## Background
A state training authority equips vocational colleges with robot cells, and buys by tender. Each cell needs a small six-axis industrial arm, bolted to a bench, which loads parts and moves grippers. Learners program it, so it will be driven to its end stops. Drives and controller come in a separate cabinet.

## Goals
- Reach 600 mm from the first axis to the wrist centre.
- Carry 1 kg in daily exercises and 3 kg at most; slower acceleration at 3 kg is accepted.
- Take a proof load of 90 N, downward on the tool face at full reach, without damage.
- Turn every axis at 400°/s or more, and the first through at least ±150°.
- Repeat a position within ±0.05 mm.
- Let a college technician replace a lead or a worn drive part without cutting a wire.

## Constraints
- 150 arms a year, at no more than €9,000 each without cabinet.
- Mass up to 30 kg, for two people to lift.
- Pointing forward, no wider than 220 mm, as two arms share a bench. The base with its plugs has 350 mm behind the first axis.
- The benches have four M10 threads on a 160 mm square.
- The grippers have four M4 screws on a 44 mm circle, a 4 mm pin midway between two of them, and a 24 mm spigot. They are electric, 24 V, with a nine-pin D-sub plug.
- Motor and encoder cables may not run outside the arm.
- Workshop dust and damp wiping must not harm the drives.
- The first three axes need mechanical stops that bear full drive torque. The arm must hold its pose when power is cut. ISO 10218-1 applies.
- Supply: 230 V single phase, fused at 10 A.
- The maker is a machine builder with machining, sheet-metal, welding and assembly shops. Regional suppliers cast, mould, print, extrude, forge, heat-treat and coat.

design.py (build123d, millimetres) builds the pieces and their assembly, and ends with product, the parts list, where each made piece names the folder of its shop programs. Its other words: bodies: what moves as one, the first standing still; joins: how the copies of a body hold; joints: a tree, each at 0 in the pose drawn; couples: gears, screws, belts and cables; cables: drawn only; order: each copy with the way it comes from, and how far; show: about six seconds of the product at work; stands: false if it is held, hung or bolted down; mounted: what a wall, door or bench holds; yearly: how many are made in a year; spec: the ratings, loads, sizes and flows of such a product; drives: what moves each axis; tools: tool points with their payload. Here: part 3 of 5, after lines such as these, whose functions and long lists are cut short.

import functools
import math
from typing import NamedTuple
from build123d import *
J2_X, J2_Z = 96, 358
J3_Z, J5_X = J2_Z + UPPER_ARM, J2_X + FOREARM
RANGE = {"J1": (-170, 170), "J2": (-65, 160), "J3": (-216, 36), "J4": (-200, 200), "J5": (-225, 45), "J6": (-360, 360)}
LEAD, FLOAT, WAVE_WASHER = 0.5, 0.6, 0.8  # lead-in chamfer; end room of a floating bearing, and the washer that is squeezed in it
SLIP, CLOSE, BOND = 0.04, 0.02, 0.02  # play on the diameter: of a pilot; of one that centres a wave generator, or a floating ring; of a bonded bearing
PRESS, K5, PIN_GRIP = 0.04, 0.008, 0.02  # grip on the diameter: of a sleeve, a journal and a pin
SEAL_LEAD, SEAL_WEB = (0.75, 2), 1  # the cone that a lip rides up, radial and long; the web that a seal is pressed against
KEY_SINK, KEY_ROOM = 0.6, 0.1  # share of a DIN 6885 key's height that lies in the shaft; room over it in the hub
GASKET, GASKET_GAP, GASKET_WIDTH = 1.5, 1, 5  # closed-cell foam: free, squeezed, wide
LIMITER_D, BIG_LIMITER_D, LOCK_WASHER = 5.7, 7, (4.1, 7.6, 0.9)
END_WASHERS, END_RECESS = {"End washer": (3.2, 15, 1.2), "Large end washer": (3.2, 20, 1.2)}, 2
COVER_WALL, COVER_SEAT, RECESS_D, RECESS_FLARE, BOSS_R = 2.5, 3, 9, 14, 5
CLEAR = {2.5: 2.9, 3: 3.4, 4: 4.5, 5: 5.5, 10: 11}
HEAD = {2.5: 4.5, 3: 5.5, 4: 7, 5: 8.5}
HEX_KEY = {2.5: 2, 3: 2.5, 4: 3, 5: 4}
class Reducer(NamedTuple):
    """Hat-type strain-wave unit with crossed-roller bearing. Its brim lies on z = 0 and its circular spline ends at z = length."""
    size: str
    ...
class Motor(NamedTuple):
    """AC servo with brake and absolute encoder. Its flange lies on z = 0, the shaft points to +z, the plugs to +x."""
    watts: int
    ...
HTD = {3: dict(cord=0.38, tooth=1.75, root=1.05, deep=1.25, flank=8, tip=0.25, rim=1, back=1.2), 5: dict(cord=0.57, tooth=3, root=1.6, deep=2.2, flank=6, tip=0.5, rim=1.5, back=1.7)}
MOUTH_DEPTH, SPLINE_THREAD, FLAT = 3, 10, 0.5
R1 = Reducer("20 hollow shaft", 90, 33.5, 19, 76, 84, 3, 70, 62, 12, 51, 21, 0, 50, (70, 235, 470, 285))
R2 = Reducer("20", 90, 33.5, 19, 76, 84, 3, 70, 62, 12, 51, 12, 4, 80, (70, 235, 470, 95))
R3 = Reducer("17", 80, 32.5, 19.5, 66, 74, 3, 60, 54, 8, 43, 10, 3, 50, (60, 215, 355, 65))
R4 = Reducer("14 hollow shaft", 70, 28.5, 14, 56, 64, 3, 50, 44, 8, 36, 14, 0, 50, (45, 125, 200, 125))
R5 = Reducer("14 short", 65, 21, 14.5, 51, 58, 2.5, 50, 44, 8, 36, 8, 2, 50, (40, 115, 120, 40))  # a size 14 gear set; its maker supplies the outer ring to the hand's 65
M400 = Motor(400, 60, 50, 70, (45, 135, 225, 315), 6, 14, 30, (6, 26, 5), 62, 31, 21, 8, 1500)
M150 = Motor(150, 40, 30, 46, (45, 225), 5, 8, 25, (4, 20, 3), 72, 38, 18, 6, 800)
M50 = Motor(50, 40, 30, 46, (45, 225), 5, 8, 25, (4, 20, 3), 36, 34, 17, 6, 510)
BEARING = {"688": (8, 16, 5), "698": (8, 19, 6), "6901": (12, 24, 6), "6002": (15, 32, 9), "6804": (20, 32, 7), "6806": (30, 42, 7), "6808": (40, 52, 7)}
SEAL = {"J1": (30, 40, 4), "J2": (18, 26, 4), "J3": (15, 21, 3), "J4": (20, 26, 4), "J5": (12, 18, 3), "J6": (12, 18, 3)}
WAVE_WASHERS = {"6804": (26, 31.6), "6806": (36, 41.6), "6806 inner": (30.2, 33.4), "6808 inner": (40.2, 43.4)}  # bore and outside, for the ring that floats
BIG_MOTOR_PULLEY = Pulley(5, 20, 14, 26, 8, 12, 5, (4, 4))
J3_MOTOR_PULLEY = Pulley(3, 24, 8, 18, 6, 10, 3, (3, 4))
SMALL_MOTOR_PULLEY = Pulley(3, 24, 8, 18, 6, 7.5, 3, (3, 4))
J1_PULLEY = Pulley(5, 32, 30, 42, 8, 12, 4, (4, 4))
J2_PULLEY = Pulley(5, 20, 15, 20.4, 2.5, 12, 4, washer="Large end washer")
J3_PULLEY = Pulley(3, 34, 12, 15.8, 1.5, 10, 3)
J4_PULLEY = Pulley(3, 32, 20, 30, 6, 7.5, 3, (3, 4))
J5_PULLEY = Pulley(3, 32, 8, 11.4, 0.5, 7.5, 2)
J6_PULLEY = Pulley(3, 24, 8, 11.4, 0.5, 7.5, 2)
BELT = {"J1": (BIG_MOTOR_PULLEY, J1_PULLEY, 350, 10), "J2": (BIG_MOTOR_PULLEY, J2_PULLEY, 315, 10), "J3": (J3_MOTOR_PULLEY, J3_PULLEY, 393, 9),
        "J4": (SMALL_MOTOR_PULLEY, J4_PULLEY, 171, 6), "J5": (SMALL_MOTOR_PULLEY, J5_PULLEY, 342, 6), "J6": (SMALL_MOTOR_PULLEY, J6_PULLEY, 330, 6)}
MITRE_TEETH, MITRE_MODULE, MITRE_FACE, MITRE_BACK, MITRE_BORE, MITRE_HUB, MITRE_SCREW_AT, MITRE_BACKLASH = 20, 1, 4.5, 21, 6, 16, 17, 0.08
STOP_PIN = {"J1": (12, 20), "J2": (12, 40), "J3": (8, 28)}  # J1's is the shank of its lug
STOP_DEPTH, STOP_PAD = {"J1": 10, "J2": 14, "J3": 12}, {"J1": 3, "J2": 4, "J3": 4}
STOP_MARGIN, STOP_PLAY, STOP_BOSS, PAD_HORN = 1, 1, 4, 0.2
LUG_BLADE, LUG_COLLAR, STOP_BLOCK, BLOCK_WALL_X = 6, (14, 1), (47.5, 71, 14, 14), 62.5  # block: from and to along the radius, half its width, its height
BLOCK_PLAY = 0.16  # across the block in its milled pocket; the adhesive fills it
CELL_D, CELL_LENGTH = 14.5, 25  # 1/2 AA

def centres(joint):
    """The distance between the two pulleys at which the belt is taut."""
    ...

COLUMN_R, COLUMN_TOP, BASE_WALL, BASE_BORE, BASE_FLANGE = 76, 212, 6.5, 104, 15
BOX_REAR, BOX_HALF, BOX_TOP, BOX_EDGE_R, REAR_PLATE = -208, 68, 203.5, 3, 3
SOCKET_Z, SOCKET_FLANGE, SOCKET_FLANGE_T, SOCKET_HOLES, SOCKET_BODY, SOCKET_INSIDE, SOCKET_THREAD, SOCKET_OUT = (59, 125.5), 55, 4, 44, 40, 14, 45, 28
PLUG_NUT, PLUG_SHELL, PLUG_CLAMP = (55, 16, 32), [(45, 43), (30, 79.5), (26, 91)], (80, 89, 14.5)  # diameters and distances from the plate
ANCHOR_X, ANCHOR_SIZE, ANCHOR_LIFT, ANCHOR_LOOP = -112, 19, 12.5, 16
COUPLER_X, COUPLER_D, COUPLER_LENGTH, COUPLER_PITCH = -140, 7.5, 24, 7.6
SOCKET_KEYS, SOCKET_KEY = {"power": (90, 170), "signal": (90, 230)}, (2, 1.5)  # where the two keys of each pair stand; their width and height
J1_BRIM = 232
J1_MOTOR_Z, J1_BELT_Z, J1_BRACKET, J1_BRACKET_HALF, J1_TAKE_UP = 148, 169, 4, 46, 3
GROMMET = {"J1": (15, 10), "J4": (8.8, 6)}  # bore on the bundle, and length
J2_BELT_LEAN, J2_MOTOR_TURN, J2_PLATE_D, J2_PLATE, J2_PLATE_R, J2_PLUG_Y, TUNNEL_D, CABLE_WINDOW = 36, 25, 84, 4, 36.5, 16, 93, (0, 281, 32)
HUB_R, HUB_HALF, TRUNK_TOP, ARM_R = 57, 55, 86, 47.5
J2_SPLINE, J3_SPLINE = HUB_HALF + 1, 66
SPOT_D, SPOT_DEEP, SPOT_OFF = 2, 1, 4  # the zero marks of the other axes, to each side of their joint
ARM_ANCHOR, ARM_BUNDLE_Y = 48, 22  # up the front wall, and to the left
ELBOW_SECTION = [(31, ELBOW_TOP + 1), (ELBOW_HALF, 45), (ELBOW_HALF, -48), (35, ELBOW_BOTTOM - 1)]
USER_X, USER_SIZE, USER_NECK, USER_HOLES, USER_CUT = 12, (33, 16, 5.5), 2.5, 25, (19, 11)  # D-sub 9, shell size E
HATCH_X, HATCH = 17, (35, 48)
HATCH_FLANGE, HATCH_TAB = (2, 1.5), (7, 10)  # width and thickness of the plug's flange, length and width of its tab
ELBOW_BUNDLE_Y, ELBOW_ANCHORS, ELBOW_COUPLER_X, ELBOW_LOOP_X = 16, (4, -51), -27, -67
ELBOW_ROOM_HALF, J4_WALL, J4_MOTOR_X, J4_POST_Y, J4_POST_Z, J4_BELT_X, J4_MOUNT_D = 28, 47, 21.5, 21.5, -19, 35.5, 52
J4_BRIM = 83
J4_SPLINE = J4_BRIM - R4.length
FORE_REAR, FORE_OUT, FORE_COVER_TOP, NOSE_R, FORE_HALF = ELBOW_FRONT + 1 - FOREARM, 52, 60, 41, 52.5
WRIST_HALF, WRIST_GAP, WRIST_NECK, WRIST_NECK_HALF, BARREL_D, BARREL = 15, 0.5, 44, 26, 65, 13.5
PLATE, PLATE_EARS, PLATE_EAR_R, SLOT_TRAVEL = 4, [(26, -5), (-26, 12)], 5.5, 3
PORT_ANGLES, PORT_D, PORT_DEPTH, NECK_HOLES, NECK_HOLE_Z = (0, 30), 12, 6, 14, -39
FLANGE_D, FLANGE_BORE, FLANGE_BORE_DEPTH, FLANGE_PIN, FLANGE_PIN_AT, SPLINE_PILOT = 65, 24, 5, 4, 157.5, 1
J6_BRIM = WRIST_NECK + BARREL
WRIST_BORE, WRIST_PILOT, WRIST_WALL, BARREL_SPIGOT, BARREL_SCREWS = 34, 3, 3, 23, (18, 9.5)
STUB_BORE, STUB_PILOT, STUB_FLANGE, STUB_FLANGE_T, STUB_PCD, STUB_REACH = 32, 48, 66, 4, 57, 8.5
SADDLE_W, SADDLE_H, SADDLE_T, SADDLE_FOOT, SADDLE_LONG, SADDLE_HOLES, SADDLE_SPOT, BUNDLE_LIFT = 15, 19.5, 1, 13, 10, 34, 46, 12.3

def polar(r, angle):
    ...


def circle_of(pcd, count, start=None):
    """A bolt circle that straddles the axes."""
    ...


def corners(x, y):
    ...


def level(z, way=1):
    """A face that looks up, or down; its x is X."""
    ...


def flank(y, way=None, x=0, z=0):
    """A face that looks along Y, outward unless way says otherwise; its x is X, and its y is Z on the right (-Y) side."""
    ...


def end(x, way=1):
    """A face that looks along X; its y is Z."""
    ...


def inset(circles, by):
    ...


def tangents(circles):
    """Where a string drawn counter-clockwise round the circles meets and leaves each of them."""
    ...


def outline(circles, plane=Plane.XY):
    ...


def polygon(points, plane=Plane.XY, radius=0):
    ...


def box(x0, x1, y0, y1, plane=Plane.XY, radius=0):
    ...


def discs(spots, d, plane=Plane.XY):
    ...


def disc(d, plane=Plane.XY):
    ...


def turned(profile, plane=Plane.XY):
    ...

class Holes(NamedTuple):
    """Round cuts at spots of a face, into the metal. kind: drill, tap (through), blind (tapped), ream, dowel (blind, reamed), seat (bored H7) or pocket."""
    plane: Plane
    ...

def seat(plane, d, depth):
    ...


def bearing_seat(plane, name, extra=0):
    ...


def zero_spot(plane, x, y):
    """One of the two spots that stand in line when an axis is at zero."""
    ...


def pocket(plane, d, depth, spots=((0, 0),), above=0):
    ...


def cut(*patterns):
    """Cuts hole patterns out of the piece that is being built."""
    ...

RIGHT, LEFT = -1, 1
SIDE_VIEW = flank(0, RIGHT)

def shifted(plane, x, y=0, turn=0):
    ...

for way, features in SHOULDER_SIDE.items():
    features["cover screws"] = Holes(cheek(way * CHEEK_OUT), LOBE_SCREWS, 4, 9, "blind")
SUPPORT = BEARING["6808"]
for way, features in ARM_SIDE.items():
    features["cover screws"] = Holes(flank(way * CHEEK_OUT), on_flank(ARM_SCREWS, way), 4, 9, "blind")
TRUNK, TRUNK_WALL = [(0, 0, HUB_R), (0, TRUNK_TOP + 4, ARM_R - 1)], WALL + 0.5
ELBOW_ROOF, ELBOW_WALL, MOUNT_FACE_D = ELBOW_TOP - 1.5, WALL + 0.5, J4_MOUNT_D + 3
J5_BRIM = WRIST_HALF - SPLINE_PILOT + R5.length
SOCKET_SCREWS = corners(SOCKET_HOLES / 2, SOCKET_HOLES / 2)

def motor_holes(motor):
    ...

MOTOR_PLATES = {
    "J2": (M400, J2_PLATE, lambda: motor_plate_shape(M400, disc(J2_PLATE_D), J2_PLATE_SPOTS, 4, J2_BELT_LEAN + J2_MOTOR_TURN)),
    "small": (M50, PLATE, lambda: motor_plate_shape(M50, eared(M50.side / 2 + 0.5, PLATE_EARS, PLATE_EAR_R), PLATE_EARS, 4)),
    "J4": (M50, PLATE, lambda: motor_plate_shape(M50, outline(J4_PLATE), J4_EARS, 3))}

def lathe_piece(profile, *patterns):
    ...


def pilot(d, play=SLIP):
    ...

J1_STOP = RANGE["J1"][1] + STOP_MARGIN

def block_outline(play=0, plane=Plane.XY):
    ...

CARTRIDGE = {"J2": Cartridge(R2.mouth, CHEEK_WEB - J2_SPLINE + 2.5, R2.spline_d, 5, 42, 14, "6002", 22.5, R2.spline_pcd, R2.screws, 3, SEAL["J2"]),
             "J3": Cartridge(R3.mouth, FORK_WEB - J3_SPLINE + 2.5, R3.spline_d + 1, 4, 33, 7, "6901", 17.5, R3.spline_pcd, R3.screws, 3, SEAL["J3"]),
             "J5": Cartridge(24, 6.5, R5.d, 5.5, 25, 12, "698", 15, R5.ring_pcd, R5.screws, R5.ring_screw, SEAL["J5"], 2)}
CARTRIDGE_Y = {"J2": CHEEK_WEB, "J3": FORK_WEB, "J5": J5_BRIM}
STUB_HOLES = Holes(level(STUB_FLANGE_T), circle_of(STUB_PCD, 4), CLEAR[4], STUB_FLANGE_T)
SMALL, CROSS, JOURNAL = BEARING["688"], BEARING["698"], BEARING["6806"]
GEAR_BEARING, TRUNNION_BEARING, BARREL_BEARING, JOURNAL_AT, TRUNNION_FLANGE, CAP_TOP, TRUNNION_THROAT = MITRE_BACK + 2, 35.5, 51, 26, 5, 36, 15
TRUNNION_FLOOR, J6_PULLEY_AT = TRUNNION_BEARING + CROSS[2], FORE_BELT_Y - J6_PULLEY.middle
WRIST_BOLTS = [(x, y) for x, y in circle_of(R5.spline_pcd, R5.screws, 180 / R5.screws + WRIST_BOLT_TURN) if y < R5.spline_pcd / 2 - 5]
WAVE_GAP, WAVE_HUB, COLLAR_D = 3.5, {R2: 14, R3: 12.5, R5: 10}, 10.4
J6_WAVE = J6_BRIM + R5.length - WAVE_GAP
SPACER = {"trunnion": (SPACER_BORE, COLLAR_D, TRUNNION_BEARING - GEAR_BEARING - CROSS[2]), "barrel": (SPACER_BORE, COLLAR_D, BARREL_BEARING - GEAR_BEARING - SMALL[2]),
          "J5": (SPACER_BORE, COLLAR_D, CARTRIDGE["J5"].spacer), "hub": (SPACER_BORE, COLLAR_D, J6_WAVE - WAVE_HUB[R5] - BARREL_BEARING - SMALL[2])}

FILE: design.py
# The J6 cross shaft's seal runs on a hardened sleeve, clamped between bearing and pulley.
SEAL_SLEEVE = [((J6_PULLEY.bore + SLIP) / 2, TRUNNION_FLOOR), (SEAL["J6"][0] / 2, TRUNNION_FLOOR, LEAD), (SEAL["J6"][0] / 2, J6_PULLEY_AT - SEAL_LEAD[1]),
               (SEAL["J6"][0] / 2 - SEAL_LEAD[0], J6_PULLEY_AT), ((J6_PULLEY.bore + SLIP) / 2, J6_PULLEY_AT)]


def make_seal_sleeve():
    return lathe_piece(SEAL_SLEEVE)


def spacer_profile(which):
    bore, outside, length = SPACER[which]
    return [(bore / 2, 0), (outside / 2, 0, 0.3), (outside / 2, length, 0.3), (bore / 2, length)]


def make_spacer(which):
    return lathe_piece(spacer_profile(which))

class Shaft(NamedTuple):
    """Steps are (diameter, where it ends), and the second is the collar. Keyways (from, to, width) and the flat for a mitre gear face +x."""
    start: float
    steps: tuple
    keyways: tuple
    gear: bool = False  # it starts with a mitre gear; else with a wave generator, and a seal runs on its collar

    @property
    def stop(self):
        return self.steps[-1][1]

    @property
    def flat(self):
        return self.start, MITRE_BACK - 1

    def end_thread(self, way):
        return Holes(level(self.start if way < 0 else self.stop, way), [(0, 0)], 3, 8, "blind")

    @property
    def end_threads(self):
        return [self.end_thread(way) for way in ((1,) if self.gear else (-1, 1))]

    @property
    def profile(self):
        (a, za), (b, zb), *rest = self.steps
        collar = [(b / 2, za), (b / 2, zb)] if self.gear else [(b / 2 - SEAL_LEAD[0], za), (b / 2, za + SEAL_LEAD[1]), (b / 2, zb, LEAD)]
        tail = [(d / 2, z) for (_, z0), (d, z1) in zip(self.steps[1:], rest) for z in (z0, z1)]
        return [(0, self.start), (a / 2, self.start, LEAD), (a / 2, za), *collar, *tail[:-1], (*tail[-1], LEAD), (0, self.stop)]

    def radius(self, z):
        return next(d for d, to in self.steps if z <= to) / 2


HUB_PLAY, HUB_PROUD = 0.01, 0.2  # a hub slides on, and stands proud of the shaft so that the end washer clamps it
PULLEY_AT = {**{joint: CARTRIDGE_Y[joint] + unit.top for joint, unit in CARTRIDGE.items()}, "J6": J6_PULLEY_AT}


def journal(joint):
    """The step of a shaft that carries its bearings and its pulley."""
    p = BELT[joint][1]
    return p.bore + K5, PULLEY_AT[joint] + p.length - END_RECESS - HUB_PROUD


def input_shaft(joint, unit, hub_end, *keyways):
    collar = SEAL[joint][0], CARTRIDGE_Y[joint] + CARTRIDGE[joint].floor
    return Shaft(hub_end - WAVE_HUB[unit] + HUB_PROUD, ((unit.bore - HUB_PLAY, hub_end), collar, journal(joint)), keyways)


GEAR_END, WRIST_KEYWAY = ((MITRE_BORE - HUB_PLAY, MITRE_BACK), (COLLAR_D, GEAR_BEARING)), (47.1, 53.1, J5_PULLEY.key)
SHAFT = {
    "J2": input_shaft("J2", R2, J2_SPLINE - WAVE_GAP, (40.5, 50.5, R2.key), (79, 89, J2_PULLEY.key)),
    "J3": input_shaft("J3", R3, J3_SPLINE - WAVE_GAP, (52, 60, R3.key), (81, 89, J3_PULLEY.key)),
    "J5": input_shaft("J5", R5, J5_BRIM - R5.length + WAVE_GAP + WAVE_HUB[R5], (19, 25, R5.key), WRIST_KEYWAY),
    "J6 cross": Shaft(8, (*GEAR_END, journal("J6")), (WRIST_KEYWAY,), True),
    "J6": Shaft(8, (*GEAR_END, (SMALL[0] + K5, BARREL_BEARING + SMALL[2]), (R5.bore - HUB_PLAY, J6_WAVE - HUB_PROUD)), ((67, 73, R5.key),), True)}


def key_seat(r, keyway):
    """The floor of a keyway in a shaft of that radius, at its middle."""
    z0, z1, width = keyway
    return Plane((r - KEY_SINK * width, 0, (z0 + z1) / 2), (0, 0, 1), (1, 0, 0))


def cut_keyway(r, keyway):
    z0, z1, width = keyway
    with BuildSketch(key_seat(r, keyway)) as sketch:
        SlotOverall(z1 - z0, width)
    extrude(sketch.sketch, width, mode=Mode.SUBTRACT)


def make_shaft(which):
    shaft = SHAFT[which]
    with BuildPart() as part:
        add(turned(shaft.profile))
        if shaft.gear:
            extrude(box(-10, 10, *shaft.flat, end(shaft.radius(shaft.start) - FLAT)), 2 * FLAT, mode=Mode.SUBTRACT)
        for keyway in shaft.keyways:
            cut_keyway(shaft.radius(keyway[0]), keyway)
        cut(*shaft.end_threads)
    return part.part


def pulley_profile(p):
    r, rim, bore = p.d / 2, p.d / 2 + p.rim + 1, (p.bore + CLOSE) / 2
    if p.clamp_hub:
        outside = [(p.hub_d / 2, 0, 0.3), (p.hub_d / 2, p.hub), (rim, p.hub), (rim, p.hub + p.rim), (r, p.hub + p.rim), (r, p.length)]
    else:
        outside = [(p.hub_d / 2, 0), (p.hub_d / 2, p.hub), (r, p.hub), (r, p.hub + p.face), (rim, p.hub + p.face), (rim, p.length)]
    return [(bore, 0, 0.3), *outside, (bore, p.length, 0.3)[:2 + p.clamp_hub]]


def pulley_fixing(p):
    """The thread for the set screw over the key, or the recess for the end washer."""
    if p.clamp_hub:
        return Holes(end(p.hub_d / 2), [(0, p.hub / 2)], p.screw[0], p.hub_d / 2 - p.key_top, "tap")
    return pocket(level(p.length), END_WASHERS[p.washer][1] + 0.6, END_RECESS)


def htd_groove(p):
    """The upper half of the groove on +x: its lowest point, the two ends of its flank, the end of its tip round, and the centres of root and tip."""
    form, r = HTD[p.pitch], p.d / 2
    root, along, across = Vector(r - form["deep"] + form["root"], 0), Vector(polar(1, form["flank"])), Vector(polar(1, form["flank"] + 90))
    start = root + across * (form["root"] + form["tip"])
    tip = start + along * (math.sqrt((r - form["tip"]) ** 2 - start.dot(across) ** 2) - start.dot(along))
    return Vector(r - form["deep"], 0), root + across * form["root"], tip - across * form["tip"], tip.normalized() * r, root, tip


def toothed(p):
    bottom, foot, head, edge, _, _ = htd_groove(p)
    with BuildLine() as half:
        TangentArc(bottom, foot, tangent=(0, 1))
        Line(foot, head)
        TangentArc(head, edge, tangent=head - foot)
        RadiusArc(edge, polar(p.d / 2, 180 / p.teeth), -p.d / 2)
        mirror(about=Plane.XZ)
    return Face(Wire([edge.rotate(Axis.Z, 360 * k / p.teeth) for k in range(p.teeth) for edge in half.edges()]))


def make_pulley(p):
    teeth = level(p.middle - p.face / 2)
    with BuildPart() as part:
        add(turned(pulley_profile(p)))
        with BuildSketch(teeth):
            Circle(p.d / 2 + 1)
            add(toothed(p), mode=Mode.SUBTRACT)
        extrude(amount=p.face, mode=Mode.SUBTRACT)
        extrude(box(0, p.key_top + KEY_ROOM, -p.key / 2, p.key / 2), p.length, mode=Mode.SUBTRACT)
        cut(pulley_fixing(p))
    return part.part


# ================================================================ milled pieces
def port(angle):
    x, z = polar(1, angle)
    return Plane((NOSE_R * x, 0, NOSE_R * z), (0, 1, 0), (x, 0, z))


WRIST_HOLES = {
    "gear room": seat(flank(WRIST_HALF), WRIST_BORE, 2 * WRIST_HALF - WRIST_WALL),  # its floor parts the gears' grease from the J5 reducer's
    "bolts": Holes(flank(WRIST_HALF), WRIST_BOLTS, CLEAR[3], 2 * WRIST_HALF),
    "spline seat": pocket(flank(-WRIST_HALF), R5.spline_d + SLIP, SPLINE_PILOT),
    "housing seat": seat(level(-WRIST_NECK, -1), BARREL_SPIGOT, WRIST_NECK - 11),
    "housing screws": Holes(level(-WRIST_NECK, -1), corners(*BARREL_SCREWS), 3, 7, "blind"),
    "fixture holes": Holes(end(WRIST_NECK_HALF), [(way * NECK_HOLES / 2, NECK_HOLE_Z) for way in (RIGHT, LEFT)], 3, 3, "blind")}
# Grease goes in at the first port; air and old grease come out at the second.
WRIST_PORTS = [(pocket(port(angle), PORT_D, PORT_DEPTH), Holes(port(angle).offset(-PORT_DEPTH), [(0, 0)], 5, 7, "blind")) for angle in PORT_ANGLES]
GREASE_WAYS = [Holes(port(angle).offset(-PORT_DEPTH), [(0, 0)], 3, NOSE_R - PORT_DEPTH - WRIST_BORE / 2 + 1) for angle in PORT_ANGLES]
WRIST_SPOT = zero_spot(level(NOSE_R), 0, SPOT_OFF - WRIST_HALF)


def wrist_shape():
    with BuildSketch() as sketch:
        Circle(NOSE_R)
        add(box(-WRIST_NECK_HALF, WRIST_NECK_HALF, -WRIST_NECK, 0))
        fillet([v for v in sketch.vertices() if -WRIST_NECK + 1 < v.Y < -1], 5.5)
    return sketch.sketch


def make_wrist_body():
    with BuildPart() as part:
        extrude(SIDE_VIEW.location * wrist_shape(), WRIST_HALF, both=True)
        cut(*WRIST_HOLES.values(), *(holes for pair in WRIST_PORTS for holes in pair), *GREASE_WAYS, WRIST_SPOT)
    return part.part


# The J4 mount: z = 0 lies on the elbow's front wall, z runs to the rear and y is up
MOUNT_BACK, MOUNT_EAR, MOUNT_REACH, MOUNT_SINK, POST_D = 6, 2.5, J4_SPLINE - J4_WALL + 2.5, 2, 7.5
MOUNT_POSTS, POST_TOP = [(way * J4_POST_Y, J4_POST_Z) for way in (RIGHT, LEFT)], J4_WALL - J4_MOTOR_X - PLATE
MOUNT_ROOT, MOUNT_THROAT = (7, -6, 14), 23
MOUNT_HOLES = {
    "bearing seat": bearing_seat(level(-MOUNT_REACH, -1), "6804", FLOAT),
    "throat": pocket(level(MOUNT_BACK - SEAL["J4"][2]), MOUNT_THROAT, MOUNT_BACK - SEAL["J4"][2] + MOUNT_REACH - BEARING["6804"][2]),
    "seal seat": seat(level(MOUNT_BACK), SEAL["J4"][1], SEAL["J4"][2]),
    "counterbores": pocket(level(MOUNT_BACK), 6, MOUNT_SINK, circle_of(R4.spline_pcd, R4.screws)),
    "reducer screws": Holes(level(MOUNT_BACK - MOUNT_SINK), circle_of(R4.spline_pcd, R4.screws), CLEAR[3], MOUNT_BACK - MOUNT_SINK),
    "plate screws": Holes(level(POST_TOP), MOUNT_POSTS, 3, 8, "blind")}


def mount_shape():
    """A disc with an ear for each post."""
    with BuildSketch() as sketch:
        Circle(J4_MOUNT_D / 2)
        add([outline([(math.copysign(MOUNT_ROOT[0], x), *MOUNT_ROOT[1:]), (x, y, POST_D / 2)]) for x, y in MOUNT_POSTS])
        fillet([v for v in sketch.vertices() if v.Y < -1 and abs(math.hypot(v.X, v.Y) - J4_MOUNT_D / 2) < 0.01], 6)
    return sketch.sketch


def make_j4_mount():
    with BuildPart() as part:
        add(turned([(0, -MOUNT_REACH), (pilot(R4.mouth, CLOSE), -MOUNT_REACH, LEAD), (pilot(R4.mouth, CLOSE), 0), (J4_MOUNT_D / 2, 0), (J4_MOUNT_D / 2, MOUNT_EAR), (0, MOUNT_EAR)]))
        extrude(Pos(0, 0, MOUNT_EAR) * mount_shape(), MOUNT_BACK - MOUNT_EAR)
        extrude(discs(MOUNT_POSTS, POST_D, level(MOUNT_BACK)), POST_TOP - MOUNT_BACK)
        cut(*MOUNT_HOLES.values())
    return part.part


# The J1 stop block lies about J1, toward +x, with its underside on z = 0
BLOCK_FLOOR = STOP_BLOCK[3] - STOP_DEPTH["J1"]
BLOCK_FACES = [shifted(level(BLOCK_FLOOR), 0, 0, way * (180 - J1_STOP)) for way in (RIGHT, LEFT)]  # each x is the blade's middle line as it meets its pad
BLOCK_OFFSET = LUG_BLADE / 2 + STOP_PAD["J1"]


def block_channel(way):
    """The lug's way up to one face of the wedge."""
    face = BLOCK_FACES[way > 0]
    a, b = (face.from_local_coords((x, -way * BLOCK_OFFSET)) for x in (0, 1))
    edge = [(x, a.Y + (x - a.X) * (b.Y - a.Y) / (b.X - a.X)) for x in (STOP_BLOCK[0] - 5, BLOCK_WALL_X)]
    return polygon([*edge, *((x, way * (STOP_BLOCK[2] + 5)) for x, _ in edge[::-1])], level(BLOCK_FLOOR), 2.5)


def make_stop_block():
    """A wedge across the groove, tied to a floor and an outer wall."""
    with BuildPart() as part:
        extrude(block_outline(BLOCK_PLAY), STOP_BLOCK[3])
        for way in (RIGHT, LEFT):
            extrude(block_channel(way), STOP_DEPTH["J1"], mode=Mode.SUBTRACT)
    return part.part


# ================================================================ bought: screws and other standard parts
def ring(bore, outside, z0, z1, chamfer=0):
    edge = (chamfer,) if chamfer else ()
    return turned([(bore / 2, z0), (outside / 2, z0, *edge), (outside / 2, z1, *edge), (bore / 2, z1)])


def hex_socket(across, z, deep):
    with BuildSketch(level(z)) as sketch:
        RegularPolygon(across / 2, 6, major_radius=False)
    extrude(sketch.sketch, -deep, mode=Mode.SUBTRACT)


def make_cap_screw(d, length):
    with BuildPart() as part:
        add(turned([(0, -length), (d / 2, -length, 0.12 * d), (d / 2, 0), (HEAD[d] / 2, 0), (HEAD[d] / 2, d, 0.1 * d), (0, d)]))
        hex_socket(HEX_KEY[d], d, 0.55 * d)
    return part.part


def make_button_screw(d, length):
    with BuildPart() as part:
        add(turned([(0, -length), (d / 2, -length, 0.12 * d), (d / 2, 0), (0.95 * d, 0), (0.95 * d, 0.08 * d), (0.86 * d, 0.22 * d), (0.65 * d, 0.43 * d), (0.38 * d, 0.55 * d), (0, 0.55 * d)]))
        hex_socket(0.6 * d, 0.55 * d, 0.35 * d)
    return part.part


def make_set_screw(d, length):
    with BuildPart() as part:
        add(turned([(0, -length), (d / 2, -length, 0.12 * d), (d / 2, 0), (0, 0)]))
        hex_socket(d / 2, 0, 0.39 * d)
    return part.part


def make_nut():
    with BuildPart() as part:
        with BuildSketch():
            RegularPolygon(3.5, 6, major_radius=False)
            Circle(2, mode=Mode.SUBTRACT)
        extrude(amount=3.2)
    return part.part


def make_washer(sizes):
    return ring(*sizes[:2], 0, sizes[2])


def make_wave_washer(name):
    """Drawn flat, a little higher than the room that it is squeezed into"""
    return ring(*WAVE_WASHERS[name], 0, WAVE_WASHER)


def make_stud():
    return turned([(0, 0), (2, 0), (2, 10, 0.48), (0, 10)])


def make_limiter(screw, d):
    """A steel sleeve through cover and gasket: the screw clamps it, and it sets the gasket's squeeze."""
    return ring(CLEAR[screw], d, -GASKET_GAP, COVER_SEAT)


def make_pull_dowel(joint):
    d, length = STOP_PIN[joint]
    return turned([(0, 0), (d / 2, 0, 0.6), (d / 2, length, 0.6), (0.3 * d, length), (0.3 * d, length - d), (0, length - d)])


def make_key(width, length):
    with BuildPart() as part:
        with BuildSketch():
            SlotOverall(length, width)
        extrude(amount=width)
    return part.part


def make_bearing_ring(name, outer):
    """The outer ring is drawn with the row of balls, which runs in the inner ring's groove."""
    bore, outside, width = BEARING[name]
    r, deep = (bore + 0.32 * (outside - bore)) / 2, 0.06 * (outside - bore)

    def row(gap):
        return [(r + 0.2 * outer, width * 0.3 + gap), (r - deep + gap, width * 0.3 + gap), (r - deep + gap, width * 0.7 - gap), (r + 0.2 * outer, width * 0.7 - gap)]

    if outer:
        return turned([(r + 0.2, width), (outside / 2, width, 0.3), (outside / 2, 0, 0.3), (r + 0.2, 0), *row(0.04)])
    return turned([(r, width), (bore / 2, width), (bore / 2, 0), (r, 0), *row(0)])


def make_lip_seal(joint):
    a, b, w = SEAL[joint][0] / 2, SEAL[joint][1] / 2, SEAL[joint][2]
    return turned([(a + 0.6, 0), (b, 0), (b, w), (b - 0.8, w), (b - 0.8, 0.9), (a + 1.4, 0.9), (a + 1.1, w - 0.3), (a, w - 0.6), (a, w - 1.1)])


O_RING, O_RING_GROOVE = 1, (1.5, 0.8)


def make_o_ring(unit):
    with BuildPart() as part:
        Torus((unit.race + O_RING) / 2, O_RING / 2)
    return part.part


# ================================================================ bought: reducers, motors, belts and gears
BRIM, CUP_WALL, WAVE_WIDTH, RING_SINKS = 2.5, 0.6, 6, {R5: 2.7}


def ring_holes(unit):
    return Holes(level(unit.ring), circle_of(unit.ring_pcd, unit.screws), CLEAR[unit.ring_screw], unit.ring)


def spline_holes(unit):
    return Holes(level(unit.length), circle_of(unit.spline_pcd, unit.screws), 3, SPLINE_THREAD, "blind")


def make_flexspline(unit):
    """The thin hat with its brim; the teeth round its mouth aren't drawn."""
    cup, rebate, groove = unit.teeth_d / 2 - 0.1, unit.race / 2 - 1, unit.race / 2
    return lathe_piece([(rebate, 0), (groove, 0), (groove, O_RING_GROOVE[1]), (groove + O_RING_GROOVE[0] - 0.2, O_RING_GROOVE[1]), (groove + O_RING_GROOVE[0] - 0.2, 0), (unit.d / 2, 0, 0.3), (unit.d / 2, BRIM),
                        (cup, BRIM), (cup, unit.length - WAVE_GAP), (cup - CUP_WALL, unit.length - WAVE_GAP), (cup - CUP_WALL, BRIM - CUP_WALL), (rebate, BRIM - CUP_WALL)], ring_holes(unit))


def race(unit, r):
    """The vee in which the crossed rollers run."""
    middle = (BRIM + unit.ring) / 2
    return [(r, middle - 2.5), (r - 2, middle), (r, middle + 2.5)] if unit.race - unit.spline_pcd > 10 else [(r, middle - 4), (r - 1, middle - 3), (r, middle - 2)]


def make_output_bearing(unit):
    """The outer ring of the crossed-roller bearing, with its rollers and seal."""
    r = unit.race / 2
    sinks = [pocket(level(unit.ring), HEAD[unit.ring_screw] + 0.4, RING_SINKS[unit], ring_holes(unit).spots)] if unit in RING_SINKS else []
    return lathe_piece([(r, BRIM), (unit.d / 2, BRIM), (unit.d / 2, unit.ring, 0.3), (r, unit.ring), *race(unit, r)[::-1]], ring_holes(unit), *sinks)


def make_circular_spline(unit):
    """The toothed ring, on the bearing's inner ring."""
    r, teeth, mouth = unit.race / 2 - 0.05, unit.teeth_d / 2, unit.length - MOUTH_DEPTH
    return lathe_piece([(teeth + 1, BRIM + 0.8), (r, BRIM + 0.8), *race(unit, r), (r, unit.ring - 0.5), (unit.spline_d / 2, unit.ring - 0.5), (unit.spline_d / 2, unit.length, 0.3), (unit.mouth / 2, unit.length, 0.3),
                        (unit.mouth / 2, mouth), (teeth, mouth), (teeth, mouth - WAVE_WIDTH - 1), (teeth + 1, mouth - WAVE_WIDTH - 1)], spline_holes(unit))


# A hollow shaft's bearing, its second seat, its end, and its keyway
J1_TAIL, J4_TAIL = J1_BRIM - J1_BELT_Z + J1_PULLEY.face / 2, J4_BRIM - J4_BELT_X + J4_PULLEY.middle + 2
HOLLOW = {R1: ("6806", R1.length, J1_TAIL, (48, 58, J1_PULLEY.key)), R4: ("6804", J4_BRIM - J4_WALL - MOUNT_REACH, J4_TAIL, (50, 58, J4_PULLEY.key))}


def make_wave_generator(unit):
    """The oval cam in its thin bearing, drawn round; on a keyed hub, whose Oldham coupling isn't drawn, or on a hollow shaft with two bearing seats and a keyway"""
    r, bore, top = unit.teeth_d / 2 - 0.15 - CUP_WALL, unit.bore / 2, unit.length - WAVE_GAP
    cam = [(r - 4, top - WAVE_WIDTH), (r - 4, top - WAVE_WIDTH + 1), (r - 1.2, top - WAVE_WIDTH + 1), (r - 1.2, top - WAVE_WIDTH), (r, top - WAVE_WIDTH), (r, top), (r - 1.2, top), (r - 1.2, top - 1), (r - 4, top - 1), (r - 4, top)]
    with BuildPart() as part:
        if unit in HOLLOW:
            name, second, tail, keyway = HOLLOW[unit]
            journal, width = BEARING[name][0] / 2, BEARING[name][2]
            add(turned([(bore, -width), (journal, -width, LEAD), (journal, 0), (journal + 1.7, 0), (journal + 1.7, top - WAVE_WIDTH), *cam, (journal + 1.7, top), (journal + 1.7, second), (journal, second),
                        (journal, tail - SEAL_LEAD[1]), (journal - SEAL_LEAD[0], tail), (bore, tail)]))
            cut_keyway(journal, keyway)
        else:
            add(turned([(bore, top - WAVE_HUB[unit], 0.3), (bore + 4, top - WAVE_HUB[unit]), (bore + 4, top - WAVE_WIDTH), *cam, (bore, top, 0.3)]))
            extrude(box(0, bore + (1 - KEY_SINK) * unit.key + KEY_ROOM, -unit.key / 2, unit.key / 2), unit.length, mode=Mode.SUBTRACT)
    return part.part


def motor_section(motor, shrink=0):
    """A square with its corners relieved for the fixing screws."""
    with BuildSketch() as sketch:
        Rectangle(motor.side - 2 * shrink, motor.side - 2 * shrink)
        Rectangle(motor.pcd, motor.pcd, 45, mode=Mode.INTERSECT)
        with PolarLocations(motor.pcd / 2, 4, 45):
            Circle(4.2, mode=Mode.SUBTRACT)
    return sketch.sketch


PLUG_SIZE = 12


def plug_at(motor, part):
    """The middle of the motor's power plug, or of the signal plug on its encoder."""
    z = PLUG_SIZE / 2 - motor.stator if part == "power" else motor.encoder / 2 - motor.length
    return Vector(motor.side / 2 + motor.plug / 2, J2_PLUG_Y * (motor == M400), z)


def add_plug(motor, part):
    x, y, z = plug_at(motor, part)
    extrude(box(y - 5.5, y + 5.5, z - PLUG_SIZE / 2, z + PLUG_SIZE / 2, end(motor.side / 2 - 3), 1), motor.plug + 3)


def make_motor_stator(motor):
    """Flange, case, windings and the rotor's two bearings."""
    with BuildPart() as part:
        with BuildSketch():
            RectangleRounded(motor.side, motor.side, motor.side / 4 - 7)
            add(discs(motor_holes(motor), CLEAR[4]), mode=Mode.SUBTRACT)
        extrude(amount=-motor.flange)
        extrude(motor_section(motor), -motor.stator)
        extrude(disc(motor.pilot), 2.5)
        add_plug(motor, "power")
        gap, shaft, a, b = motor.side / 4 + 0.4, motor.shaft / 2 + 0.03, -8, 7 - motor.stator
        add(turned([(0, 3), (shaft, 3), (shaft, a), (gap, a), (gap, b), (shaft, b), (shaft, -motor.stator), (0, -motor.stator)]), mode=Mode.SUBTRACT)
    return part.part


def make_motor_rotor(motor):
    """Shaft, magnets, brake disc and encoder disc."""
    r, magnets, a, b = motor.shaft / 2, motor.side / 4, -8.1, 7.1 - motor.stator
    brake, code = -motor.stator - 5, -motor.stator - motor.brake - 5
    with BuildPart() as part:
        add(turned([(0, motor.reach), (r, motor.reach, LEAD), (r, a), (magnets, a), (magnets, b), (r, b), (r, brake), (magnets + 3, brake), (magnets + 3, brake - 3), (r - 1, brake - 3),
                    (r - 1, code), (magnets, code), (magnets, code - 1), (0, code - 1)]))
        cut_keyway(r, motor.keyway)
    return part.part


def make_motor_brake(motor):
    r, top = motor.shaft / 2, -motor.stator
    with BuildPart() as part:
        extrude(Pos(0, 0, top) * motor_section(motor), -motor.brake)
        add(turned([(0, top), (r + 1, top), (r + 1, top - 4.8), (motor.side / 4 + 4, top - 4.8), (motor.side / 4 + 4, top - 8.2), (r, top - 8.2), (r, top - motor.brake), (0, top - motor.brake)]), mode=Mode.SUBTRACT)
    return part.part


def make_motor_encoder(motor):
    top = -motor.stator - motor.brake
    with BuildPart() as part:
        extrude(Pos(0, 0, top) * motor_section(motor, 2), -motor.encoder)
        add_plug(motor, "signal")
        extrude(disc(motor.side / 2 + 3, level(top)), -9, mode=Mode.SUBTRACT)
    return part.part


def make_belt(joint):
    """From the motor's pulley, on the origin, along +x to the reducer's; the teeth show on the free runs."""
    small, large, _, width = BELT[joint]
    form, wheels = HTD[small.pitch], [(0, 0, small.d / 2), (centres(joint), 0, large.d / 2)]
    first, second = tangents(wheels)
    with BuildPart() as part:
        with BuildSketch():
            add(outline(inset(wheels, -form["back"])))
            add(outline(wheels), mode=Mode.SUBTRACT)
            for a, b in ((Vector(first[-1]), Vector(second[0])), (Vector(second[-1]), Vector(first[0]))):
                clear = 2 * small.pitch + 2
                with Locations(*[a + (b - a).normalized() * (clear + k * small.pitch) for k in range(int(((b - a).length - 2 * clear) / small.pitch) + 1)]):
                    Circle(form["tooth"] / 2)
        extrude(amount=width / 2, both=True)
    return part.part


def make_mitre_gear():
    """Straight bevel gear, 90 degrees, 1:1. Its apex is the origin and its hub lies toward +z; the teeth stand a quarter pitch off the set screw."""
    m, pitch_r = MITRE_MODULE, MITRE_MODULE * MITRE_TEETH / 2
    cone = pitch_r * math.sqrt(2)
    inner, base = 1 - MITRE_FACE / cone, cone * math.cos(math.radians(20))

    def involute(r):
        return math.sqrt(max(r * r / base ** 2 - 1, 0)) - math.acos(min(base / r, 1))

    def back_cone(rise):
        return pitch_r + rise / math.sqrt(2), pitch_r - rise / math.sqrt(2)

    flank_ = [(rise, (cone + rise) * ((math.pi * m / 2 - MITRE_BACKLASH) / 2 / cone + involute(cone) - involute(cone + rise))) for rise in (-1.5 * m, -0.8 * m, -0.4 * m, 0, 0.5 * m, m)]
    section = [(back_cone(rise)[0], half, back_cone(rise)[1]) for rise, half in flank_]
    section += [(x, -y, z) for x, y, z in section[::-1]]
    tooth = Solid.make_loft([Wire.make_polygon([Vector(p) * share for p in section]) for share in (1, inner)], ruled=True)
    root, toe = back_cone(-1.25 * m), [inner * v for v in back_cone(-1.25 * m)]
    with BuildPart() as part:
        add(turned([(MITRE_BORE / 2, toe[1]), (toe[0] + 0.02, toe[1]), (root[0], root[1] + 0.02), (MITRE_HUB / 2, root[1] + 1.2), (MITRE_HUB / 2, MITRE_BACK, 0.3), (MITRE_BORE / 2, MITRE_BACK)]))
        add([Rot(0, 0, 360 * (k + 0.25) / MITRE_TEETH) * tooth for k in range(MITRE_TEETH)])
        cut(Holes(end(MITRE_HUB / 2), [(0, MITRE_SCREW_AT)], 3, (MITRE_HUB - MITRE_BORE) / 2 + 1, "tap"))
    return part.part


# ================================================================ bought: connectors and small things
def socket_keys(which, play=0):
    """Two keys along the mouth; a plug of the other pair finds no place for them at any turn."""
    width, height = SOCKET_KEY
    return [box(19 - height - play, 20, -width / 2 - play, width / 2 + play, shifted(level(10), 0, 0, angle)) for angle in SOCKET_KEYS[which]]


def make_socket(which):
    """Flanged circular socket; z = 0 is the outside of the plate."""
    with BuildPart() as part:
        extrude(box(-SOCKET_FLANGE / 2, SOCKET_FLANGE / 2, -SOCKET_FLANGE / 2, SOCKET_FLANGE / 2, radius=2), SOCKET_FLANGE_T)
        inside = -REAR_PLATE - SOCKET_INSIDE
        add(turned([(0, inside), (SOCKET_BODY / 2, inside, 1), (SOCKET_BODY / 2, SOCKET_FLANGE_T), (SOCKET_THREAD / 2, SOCKET_FLANGE_T), (SOCKET_THREAD / 2, SOCKET_OUT, 0.8), (19, SOCKET_OUT), (19, 10), (0, 10)]))
        for key in socket_keys(which):
            extrude(key, SOCKET_OUT - 10)
        cut(Holes(level(SOCKET_FLANGE_T), SOCKET_SCREWS, 4, SOCKET_FLANGE_T, "tap"))
    return part.part


def make_coupling_nut():
    d, z0, z1 = PLUG_NUT
    with BuildPart() as part:
        add(turned([(SOCKET_THREAD / 2, z0), (d / 2, z0, 0.4), (d / 2, z1, 0.4), (20.5, z1), (20.5, z1 - 2), (SOCKET_THREAD / 2, z1 - 2)]))
        extrude(discs(circle_of(d + 0.8, 48), 1.8, level(z0)), z1 - z0, mode=Mode.SUBTRACT)
    return part.part


def make_plug(which):
    """Insert, tapered back shell and cable clamp."""
    (d0, z0), (d1, z1), (d2, z2) = PLUG_SHELL
    a, b, screw = PLUG_CLAMP
    nut = PLUG_NUT[2]
    with BuildPart() as part:
        add(turned([(0, 10), (18.9, 10), (18.9, SOCKET_OUT), (22, SOCKET_OUT), (22, nut - 2), (20.4, nut - 2), (20.4, nut), (d0 / 2, nut), (d0 / 2, z0), (d1 / 2, z1), (d2 / 2, z1), (d2 / 2, z2, 0.5),
                    (9, z2), (9, z1), (19, z0), (19, nut + 2), (0, nut + 2)]))
        for key in socket_keys(which, 0.15):
            extrude(key, SOCKET_OUT - 10, mode=Mode.SUBTRACT)
        add(ring(d2, d2 + 4, a, b))
        for way in (-1, 1):
            extrude(box(-4, 4, way * (screw - 1), way * (screw + 3.5), level(a), 1), b - a)
            add(ring(0, 6.5, -7.5, 7.5, 0.8).moved(Pos(0, way * (screw + 1), (a + b) / 2) * Rot(0, 90, 0)))
    return part.part


def make_user_socket():
    """D-sub 9 socket on its flange; z = 0 is the roof."""
    with BuildPart() as part:
        extrude(box(-15.4, 15.4, -6.25, 6.25, radius=1), USER_NECK)
        extrude(polygon([(-8.2, 4), (-7, -4), (7, -4), (8.2, 4)], level(USER_NECK), 2), USER_SIZE[2] - 1.2)
        extrude(box(0.5 - USER_CUT[0] / 2, USER_CUT[0] / 2 - 0.5, 0.5 - USER_CUT[1] / 2, USER_CUT[1] / 2 - 0.5, radius=3.5), -10)
        cut(Holes(level(USER_NECK), [(way * USER_HOLES / 2, 0) for way in (-1, 1)], 3.2, USER_NECK))
    return part.part


def make_dust_cap():
    long, wide, high = USER_SIZE
    with BuildPart() as part:
        extrude(box(-long / 2, long / 2, -wide / 2, wide / 2, level(USER_NECK), 2), high)
        fillet(part.faces().sort_by(Axis.Z)[-1].edges(), 0.8)
        extrude(polygon([(-8.2, 3.96), (-7, -3.96), (7, -3.96), (8.2, 3.96)], level(USER_NECK), 2), high - 1.2, mode=Mode.SUBTRACT)
        extrude(discs([(way * USER_HOLES / 2, 0) for way in (-1, 1)], 6, level(USER_NECK)), 3.5, mode=Mode.SUBTRACT)
    return part.part


def make_hatch_plug():
    """A rubber tray, a little larger than the hatch that it is pressed into; its flange stops it flush, and a tab pulls it out."""
    (a, b), (flange, t), (long, wide) = (side / 2 for side in HATCH), HATCH_FLANGE, HATCH_TAB
    with BuildPart() as part:
        extrude(box(-a - 0.3, a + 0.3, -b - 0.3, b + 0.3, radius=3.8), 5)
        extrude(box(-a - flange, a + flange, -b - flange, b + flange, radius=3.8), t)
        extrude(box(-a - flange - long, -a + 3, -wide / 2, wide / 2, radius=3), t - 0.5)
        extrude(box(2.5 - a, a - 2.5, 2.5 - b, b - 2.5, level(2), 2), 3, mode=Mode.SUBTRACT)
    return part.part


def make_coupler():
    """A slim in-line plug in its socket, along z; the two halves and their key are drawn as one"""
    r, half = COUPLER_D / 2, COUPLER_LENGTH / 2
    return turned([(0, -half), (r, -half, 0.5), (r, 5), (r - 0.5, 5), (r - 0.5, 6), (r, 6), (r, half, 0.5), (0, half)])


def make_grommet(joint, sleeve):
    """Slit, wrapped round the bundle and pressed into the turning end of a sleeve, where it takes the twist off the plugs beyond; z = 0 is that end."""
    (bore, length), r = GROMMET[joint], sleeve[0] / 2 + 0.15
    return turned([(bore / 2, -length), (r, -length, 0.3), (r, 0), (r + 2, 0), (r + 2, 1), (r, 1), (bore / 2, -length / 2)])


def make_cell():
    return ring(0, CELL_D, 0, CELL_LENGTH, 0.5)


TAG_T, TAG_REACH = 0.8, 16


def make_earth_tag():
    """Crimp ring terminal for M4; its barrel points to +x."""
    with BuildPart() as part:
        extrude(outline([(0, 0, 4), (TAG_REACH - 7, 0, 1.5)]), TAG_T)
        extrude(discs([(0, 2)], 4, end(TAG_REACH - 8)), 8)
        cut(Holes(level(TAG_T), [(0, 0)], 4.3, TAG_T))
    return part.part


COUPLER_LOOP, COUPLER_SPOTS = COUPLER_PITCH * math.sqrt(2) + COUPLER_D, corners(COUPLER_PITCH / 2, COUPLER_PITCH / 2)


def make_cable_anchor(loop):
    """A foot that is bonded to the wall, and its tie round a bundle, or four couplers, that run along x."""
    half = ANCHOR_SIZE / 2
    with BuildPart() as part:
        extrude(box(-half, half, -half, half, radius=2), 2)
        extrude(box(-4, 4, -4, 4), ANCHOR_LIFT - loop / 2 - 0.3)
        add(end(0).location * Pos(0, ANCHOR_LIFT) * ring(loop, loop + 2.4, -2.4, 2.4))
    return part.part


# ================================================================ where each copy stands, which body carries it, and the order in which it goes in
PLACES, BODIES, JOINS, JOINTS, COUPLES, DRIVES, MOTORS, KEYS = {}, {"base": []}, [], [], [], [], {}, {}
WORLD, AT_J2, AT_J3, AT_J5 = Location(), Pos(J2_X, 0, J2_Z), Pos(J2_X, 0, J3_Z), Pos(J5_X, 0, J3_Z)
ALONG_X, ALONG_Y, RADIAL = end(0).location, flank(0, LEFT).location, Rot(0, 90, 0)


class Joint(NamedTuple):
    parent: str
    child: str
    at: Location
    axis: tuple
    unit: Reducer
    motor: Motor
    rated: float
    peak: float
    speed: float

# Torques: the motor's (peak three times rated) by the ratio at 70 %, or the reducer's limit if that is lower. The motors reach 6,300 rpm.
AXES = {"J1": Joint("base", "shoulder", Pos(0, 0, J1_BRIM), (0, 0, 1), R1, M400, 44, 73, 450),
        "J2": Joint("shoulder", "upper arm", AT_J2, (0, 1, 0), R2, M400, 61, 96, 450),
        "J3": Joint("upper arm", "elbow", AT_J3, (0, 1, 0), R3, M150, 23, 44, 514),
        "J4": Joint("elbow", "forearm", AT_J3 * Pos(J4_BRIM, 0, 0), (1, 0, 0), R4, M50, 7, 22, 553),
        "J5": Joint("forearm", "wrist", AT_J5, (0, 1, 0), R5, M50, 7, 18, 553),
        "J6": Joint("wrist", "flange", AT_J5 * Pos(0, 0, -J6_BRIM), (0, 0, -1), R5, M50, 5.5, 16, 720)}


def numbers(vector):
    return [round(v, 3) for v in vector]


def lift(place, z, turn=0):
    return place * Pos(0, 0, z) * Rot(0, 0, turn)


def flipped(place):
    return place * Rot(180, 0, 0)


def fit(piece, body, *places):
    """Notes copies of a piece on a body, and gives their names."""
    known = PLACES.setdefault(piece, [])
    names = [f"{piece}-{len(known) + k + 1}" for k in range(len(places))]
    known += places
    BODIES.setdefault(body, []).extend(names)
    return names


def put(copies, place=None, travel=0):
    """A step in which the copies come down the z of a place; with a negative travel, up it."""
    if place is None:
        return {"put": copies}
    return {"put": copies, "from": numbers(Plane(place).z_dir * math.copysign(1, travel)), "travel": abs(travel)}


def group(name, steps, place, travel):
    return [{"group": name, "steps": steps}, put([f"@{name}"], place, travel)]


def joined(how, copies, host, place, travel):
    JOINS.extend([copy, host[0], how] for copy in copies)
    return put(copies, place, travel)


# Bought pins, limiters, seals, keys and hollow shafts carry part or all of their grip in their own tolerance, and are drawn at nominal size
pressed, bonded = functools.partial(joined, "press"), functools.partial(joined, "glue")


def screws(d, length, body, places, travel=0, kind="Screw"):
    return put(fit(f"{kind} M{d}x{length}", body, *places), places[0], travel or length + 25)


def locked(length, body, places, travel=0):
    """M4 screws on spring washers."""
    return [put(fit("Lock washer", body, *places), places[0], travel or 25), screws(4, length, body, [lift(place, LOCK_WASHER[2]) for place in places], travel)]


def hinge(name, on, moves, place, axis):
    JOINTS.append({"name": name, "type": "hinge", "on": on, "moves": moves, "at": numbers(place.position), "axis": list(axis)})
    return JOINTS[-1]


for name, joint in AXES.items():
    hinge(name, joint.parent, joint.child, joint.at, joint.axis)["range"] = list(RANGE[name])
    hinge(f"{name} input", joint.parent, f"{name} input", joint.at, joint.axis)


def bearing(size, place, outer_body, inner_body, housing=None, shaft=None):
    """It is pressed onto its shaft by its inner ring, on the bench, and slides into its housing on retaining compound, as a warm aluminium
    seat outgrows a press fit. A ring with no shaft or housing named floats, against a wave washer."""
    outer, inner = fit(f"Bearing {size} outer ring", outer_body, place), fit(f"Bearing {size} inner ring", inner_body, place)
    JOINS.extend([ring_[0], host[0], how] for ring_, host, how in ((outer, housing, "glue"), (inner, shaft, "press")) if host)
    return outer + inner


def wave_washer(name, body, place, travel=30):
    return put(fit(f"Wave washer {name}", body, place), place, travel)


def reducer(name, place, brim_body, spline_body, spline_place=None, wave_place=None):
    """The unit with its O-ring, as a group; and the name of its wave generator, which at J2, J3 and J5 comes later, on its shaft."""
    joint = AXES[name]
    size, ratio = joint.unit.size, joint.unit.ratio
    flexspline, race_ring = fit(f"Flexspline {size}", brim_body, place), fit(f"Output bearing {size}", brim_body, place)
    spline, wave = fit(f"Circular spline {size}", spline_body, spline_place or place), fit(f"Wave generator {size}", f"{name} input", wave_place or place)
    output, ratio = (flexspline, -ratio) if brim_body == joint.child else (spline, ratio + 1)
    COUPLES.append({"follows": f"{name} input", "drive": name, "ratio": ratio, "between": wave + output, "unit": True})
    o_ring = fit(f"O-ring {joint.unit.race}", brim_body, lift(place, O_RING_GROOVE[1] / 2))
    return [put(flexspline + race_ring + spline + wave * (name not in CARTRIDGE)), put(o_ring, place, -20)], wave


def ring_screws(name, place, length, travel=60):
    unit = AXES[name].unit
    return screws(unit.ring_screw, length, AXES[name].parent if unit is R5 else AXES[name].child, [place * spot for spot in ring_holes(unit).places(-RING_SINKS.get(unit, 0))], travel)


PULLEYS = {"Motor pulley 20-5M": BIG_MOTOR_PULLEY, "Motor pulley 24-3M wide": J3_MOTOR_PULLEY, "Motor pulley 24-3M": SMALL_MOTOR_PULLEY, **{f"{name} pulley": BELT[name][1] for name in BELT}}


def key(shaft, body, axis, r, keyway, travel=20):
    start, stop, width = keyway
    KEYS[f"Key {width}x{stop - start:.0f}"] = width, round(stop - start)
    return pressed(fit(f"Key {width}x{stop - start:.0f}", body, axis * key_seat(r, keyway).location), shaft, axis * RADIAL, travel)


def pulley(p, body, place):
    return fit(next(name for name, known in PULLEYS.items() if known is p), body, place)


def set_screw(p, body, place, travel=25):
    """It goes down onto the key."""
    d, length = p.screw
    return screws(d, length, body, [place * Pos(p.key_top + length, 0, p.hub / 2) * RADIAL], travel, "Set screw")


def hollow_bearings(name, brim, wave, link):
    """The first is bonded in the turning link; the second floats."""
    joint = AXES[name]
    size, second = HOLLOW[joint.unit][:2]
    return [put(bearing(size, lift(brim, -BEARING[size][2]), joint.child, f"{name} input", link, wave), brim, -20),
            put(bearing(size, lift(brim, second), joint.parent, f"{name} input", shaft=wave), brim, 50)]


def hollow_key(name, brim, wave, travel):
    size, _, _, keyway = HOLLOW[AXES[name].unit]
    return key(wave, f"{name} input", brim, BEARING[size][0] / 2, keyway, travel)


def motor(name, body, place, plate_steps, pulley_place):
    """The steps on the bench: motor, plate and pulley."""
    joint, rotor_body = AXES[name], f"{name} motor"
    stator, brake, encoder = (fit(f"Motor {joint.motor.watts} W {part}", body, place) for part in ("stator", "brake", "encoder"))
    rotor = fit(f"Motor {joint.motor.watts} W rotor", rotor_body, place)
    hinge(rotor_body, body, rotor_body, place, (0, 1, 0) if name == "J6" else joint.axis)
    DRIVES.append({"joint": name, "by": stator + rotor, "rated": joint.rated, "peak": joint.peak, "speed": joint.speed, "brake": True, **({"with": "J5"} if name == "J6" else {})})
    MOTORS[name] = place
    return [put(stator + brake + encoder + rotor), *plate_steps, key(rotor, rotor_body, place, joint.motor.shaft / 2, joint.motor.keyway),
            put(pulley(BELT[name][0], rotor_body, pulley_place), place, 30), set_screw(BELT[name][0], rotor_body, pulley_place)]


def on_plate(piece, which, body, place):
    unit, thickness, _ = MOTOR_PLATES[which]
    heads = [flipped(place * Pos(x, y, -unit.flange)) for x, y in motor_holes(unit)]
    return [put(fit(piece, body, place), place, 40), *(locked(10, body, heads, unit.length + 10) if unit is M50 else [screws(4, unit.flange + thickness, body, heads, unit.length + 10)])]


def belt(name, body, driven=None):
    """It lies in the plane of the motor's pulley."""
    small, wheel = next(copy for copy in BODIES[f"{name} motor"] if "pulley" in copy), f"{name} pulley-1"
    piece, number = small.rsplit("-", 1)
    start = lift(PLACES[piece][int(number) - 1], BELT[name][0].middle)
    aim = lift(PLACES[f"{name} pulley"][0], BELT[name][1].middle).position
    copy = fit(f"{name} belt", body, Plane(start.position, aim - start.position, Plane(start).z_dir).location)
    COUPLES.append({"follows": f"{name} motor", "drive": driven or f"{name} input", "between": [small, wheel], "belt": copy[0]})
    return {"put": copy, "in_place": "wound"}  # an endless belt, slipped on with the motor slid inward and then tensioned in the slots


def shaft_key(which, shaft, body, axis, number):
    keyway = SHAFT[which].keyways[number]
    return key(shaft, body, axis, SHAFT[which].radius(keyway[0]), keyway)


def end_screw(which, way, body, axis, washer="End washer"):
    """It clamps a hub, and the inner rings behind it, against the shaft's collar."""
    place = axis * SHAFT[which].end_thread(way).places(HUB_PROUD)[0]
    return [put(fit(washer, body, place), place, 20), screws(3, 8, body, [lift(place, END_WASHERS[washer][2])], 20, "Button screw")]


def end_pulley(name, which, shaft, body, axis):
    p = BELT[name][1]
    return [shaft_key(which, shaft, body, axis, -1), put(pulley(p, body, lift(axis, PULLEY_AT[name])), axis, 30), *end_screw(which, 1, body, axis, p.washer)]


def spindle(which, body, axis, housing, housing_body, size, first, second, spacer=None):
    """A shaft with its two bearings; gives it and its steps."""
    shaft = fit(f"{which} shaft", body, axis)
    between = [put(fit(spacer, body, lift(axis, first + BEARING[size][2])), axis, 60)] if spacer else []
    inner, outer = (put(bearing(size, lift(axis, z), housing_body, body, housing, shaft), axis, 60) for z in (first, second))
    return shaft, [put(shaft), inner, *between, outer]


def cartridge(name, axis, wave, screw_length):
    """Seal, spindle, wave generator and pulley in their housing; the reducer's screws hold it. axis: z runs outward from the arm's middle."""
    unit, body, inside = CARTRIDGE[name], AXES[name].parent, f"{name} input"
    place = lift(axis, CARTRIDGE_Y[name])
    housing = fit(f"{name} cartridge", body, place)
    shaft, bench = spindle(name, inside, axis, housing, body, unit.bearing, CARTRIDGE_Y[name] + unit.floor, PULLEY_AT[name] - BEARING[unit.bearing][2], f"{name} spacer" if unit.spacer else None)
    steps = [put(housing), pressed(fit(f"{name} lip seal", body, flipped(lift(place, unit.floor - SEAL_WEB))), housing, place, -20), *group(f"{name} spindle", bench, place, 70),
             shaft_key(name, shaft, inside, axis, 0), put(wave, place, -30), *end_screw(name, -1, inside, axis), *end_pulley(name, name, shaft, inside, axis)]
    return [*group(f"{name} cartridge", steps, place, 80), screws(unit.screw, screw_length, body, [place * spot for spot in unit.holes.places()], 50)]


def far_side(name, link, face, groove):
    """The support bearing and the stop pads, in the left face of the turning link."""
    joint = AXES[name]
    place = joint.at * flank(face).location
    first, last = (joint.at * groove.plane.location * Rot(0, 0, angle) * Pos(groove.r, 0) for angle in (groove.start, groove.stop))
    pads = fit(f"{name} stop pad", joint.child, flipped(lift(first, -STOP_PLAY)), lift(last, -groove.depth))
    return [put(bearing("6808", lift(place, -SUPPORT[2] - 0.5), joint.child, joint.parent, link), place, 30), bonded(pads, link, place, 20)]


def stub_and_pin(name, link, frame, features):
    body, (d, length) = AXES[name].parent, STOP_PIN[name]
    place = frame * features["stub bore"].plane.location
    bench = [put(fit("Cheek stub", body, place)), wave_washer("6808 inner", body, flipped(lift(place, FLOAT - STUB_REACH)))]
    return [*group(f"{name} stub", bench, place, 50), screws(4, 10, body, [place * spot for spot in STUB_HOLES.places()]),
            pressed(fit(f"Stop pin {d}", body, frame * features["stop pin"].places(-length)[0]), link, place, 50)]


def on(frame, holes, up=0):
    return [frame * spot for spot in holes.places(up)]


def cover(piece, gasket, body, face, spots, kind="Screw"):
    place = lift(face, GASKET_GAP)
    copy, seats = fit(piece, body, place), [place * Pos(x, y) for x, y in spots]
    bench = [put(copy), pressed(fit("Limiter", body, *seats), copy, face, -10)]
    return [put(fit(gasket, body, face), face, 30), *group(copy[0].lower(), bench, face, 40), screws(4, 10, body, [lift(spot, COVER_SEAT) for spot in seats], kind=kind)]


def saddle(body, link, place):
    # The bundle is wrapped here to 15 across, and the saddle squeezes it onto a self-adhesive pad; the wrap isn't drawn
    return [bonded(fit("Saddle pad", body, place), [f"{link}-1"], place, 40), put(fit("Cable saddle", body, place), place, 40),
            screws(3, 6, body, [place * Pos(way * SADDLE_HOLES / 2, 0, SADDLE_T) for way in (RIGHT, LEFT)], 40)]


def anchor(body, link, place, path, couplers=()):
    """It is bonded to a wall and ties a bundle, or four couplers, power or signal; path: its way out of the casting."""
    foot = fit("Coupler anchor" if couplers else "Cable anchor", body, place)
    JOINS.append([foot[0], link[0], "glue"])
    if not couplers:
        return [{"put": foot, "path": path}]
    tied = [fit(f"{part.capitalize()} coupler", body, place * Pos(0, across, ANCHOR_LIFT + up) * RADIAL)[0] for part, (across, up) in zip(couplers, COUPLER_SPOTS)]
    return [{"group": foot[0].lower(), "steps": [put(foot), *(joined("tie", [copy], foot, place * RADIAL, 30) for copy in tied)]}, {"put": [f"@{foot[0].lower()}"], "path": path}]


# The leads that leave the base, in fours: the wall and the height at which each four is tied
WRIST_LEADS = [("J5", "power"), ("J5", "signal"), ("J6", "power"), ("J6", "signal")]
FOURS = [(LEFT, 42, [("J2", "power"), ("J2", "signal"), ("user", "signal"), ("battery", "signal")]),
         *((way, 68, [(name, part) for name in ("J3", "J4", "J5", "J6")]) for way, part in ((LEFT, "power"), (RIGHT, "signal")))]
TRUNK_LEAN = math.degrees(math.asin((TRUNK[0][2] - TRUNK[1][2]) / TRUNK[1][1]))
ARM_WALL = AT_J2 * Rot(0, -90 - TRUNK_LEAN, 0) * Pos(ARM_ANCHOR, ARM_BUNDLE_Y, TRUNK_WALL - HUB_R)


def base_wall(way, x, z):
    return flank(way * (BOX_HALF - BASE_WALL), -way, x, z).location


def elbow_roof(x):
    return AT_J3 * Pos(x, ELBOW_BUNDLE_Y) * level(ELBOW_SECTION[0][1] - ELBOW_WALL, -1).location
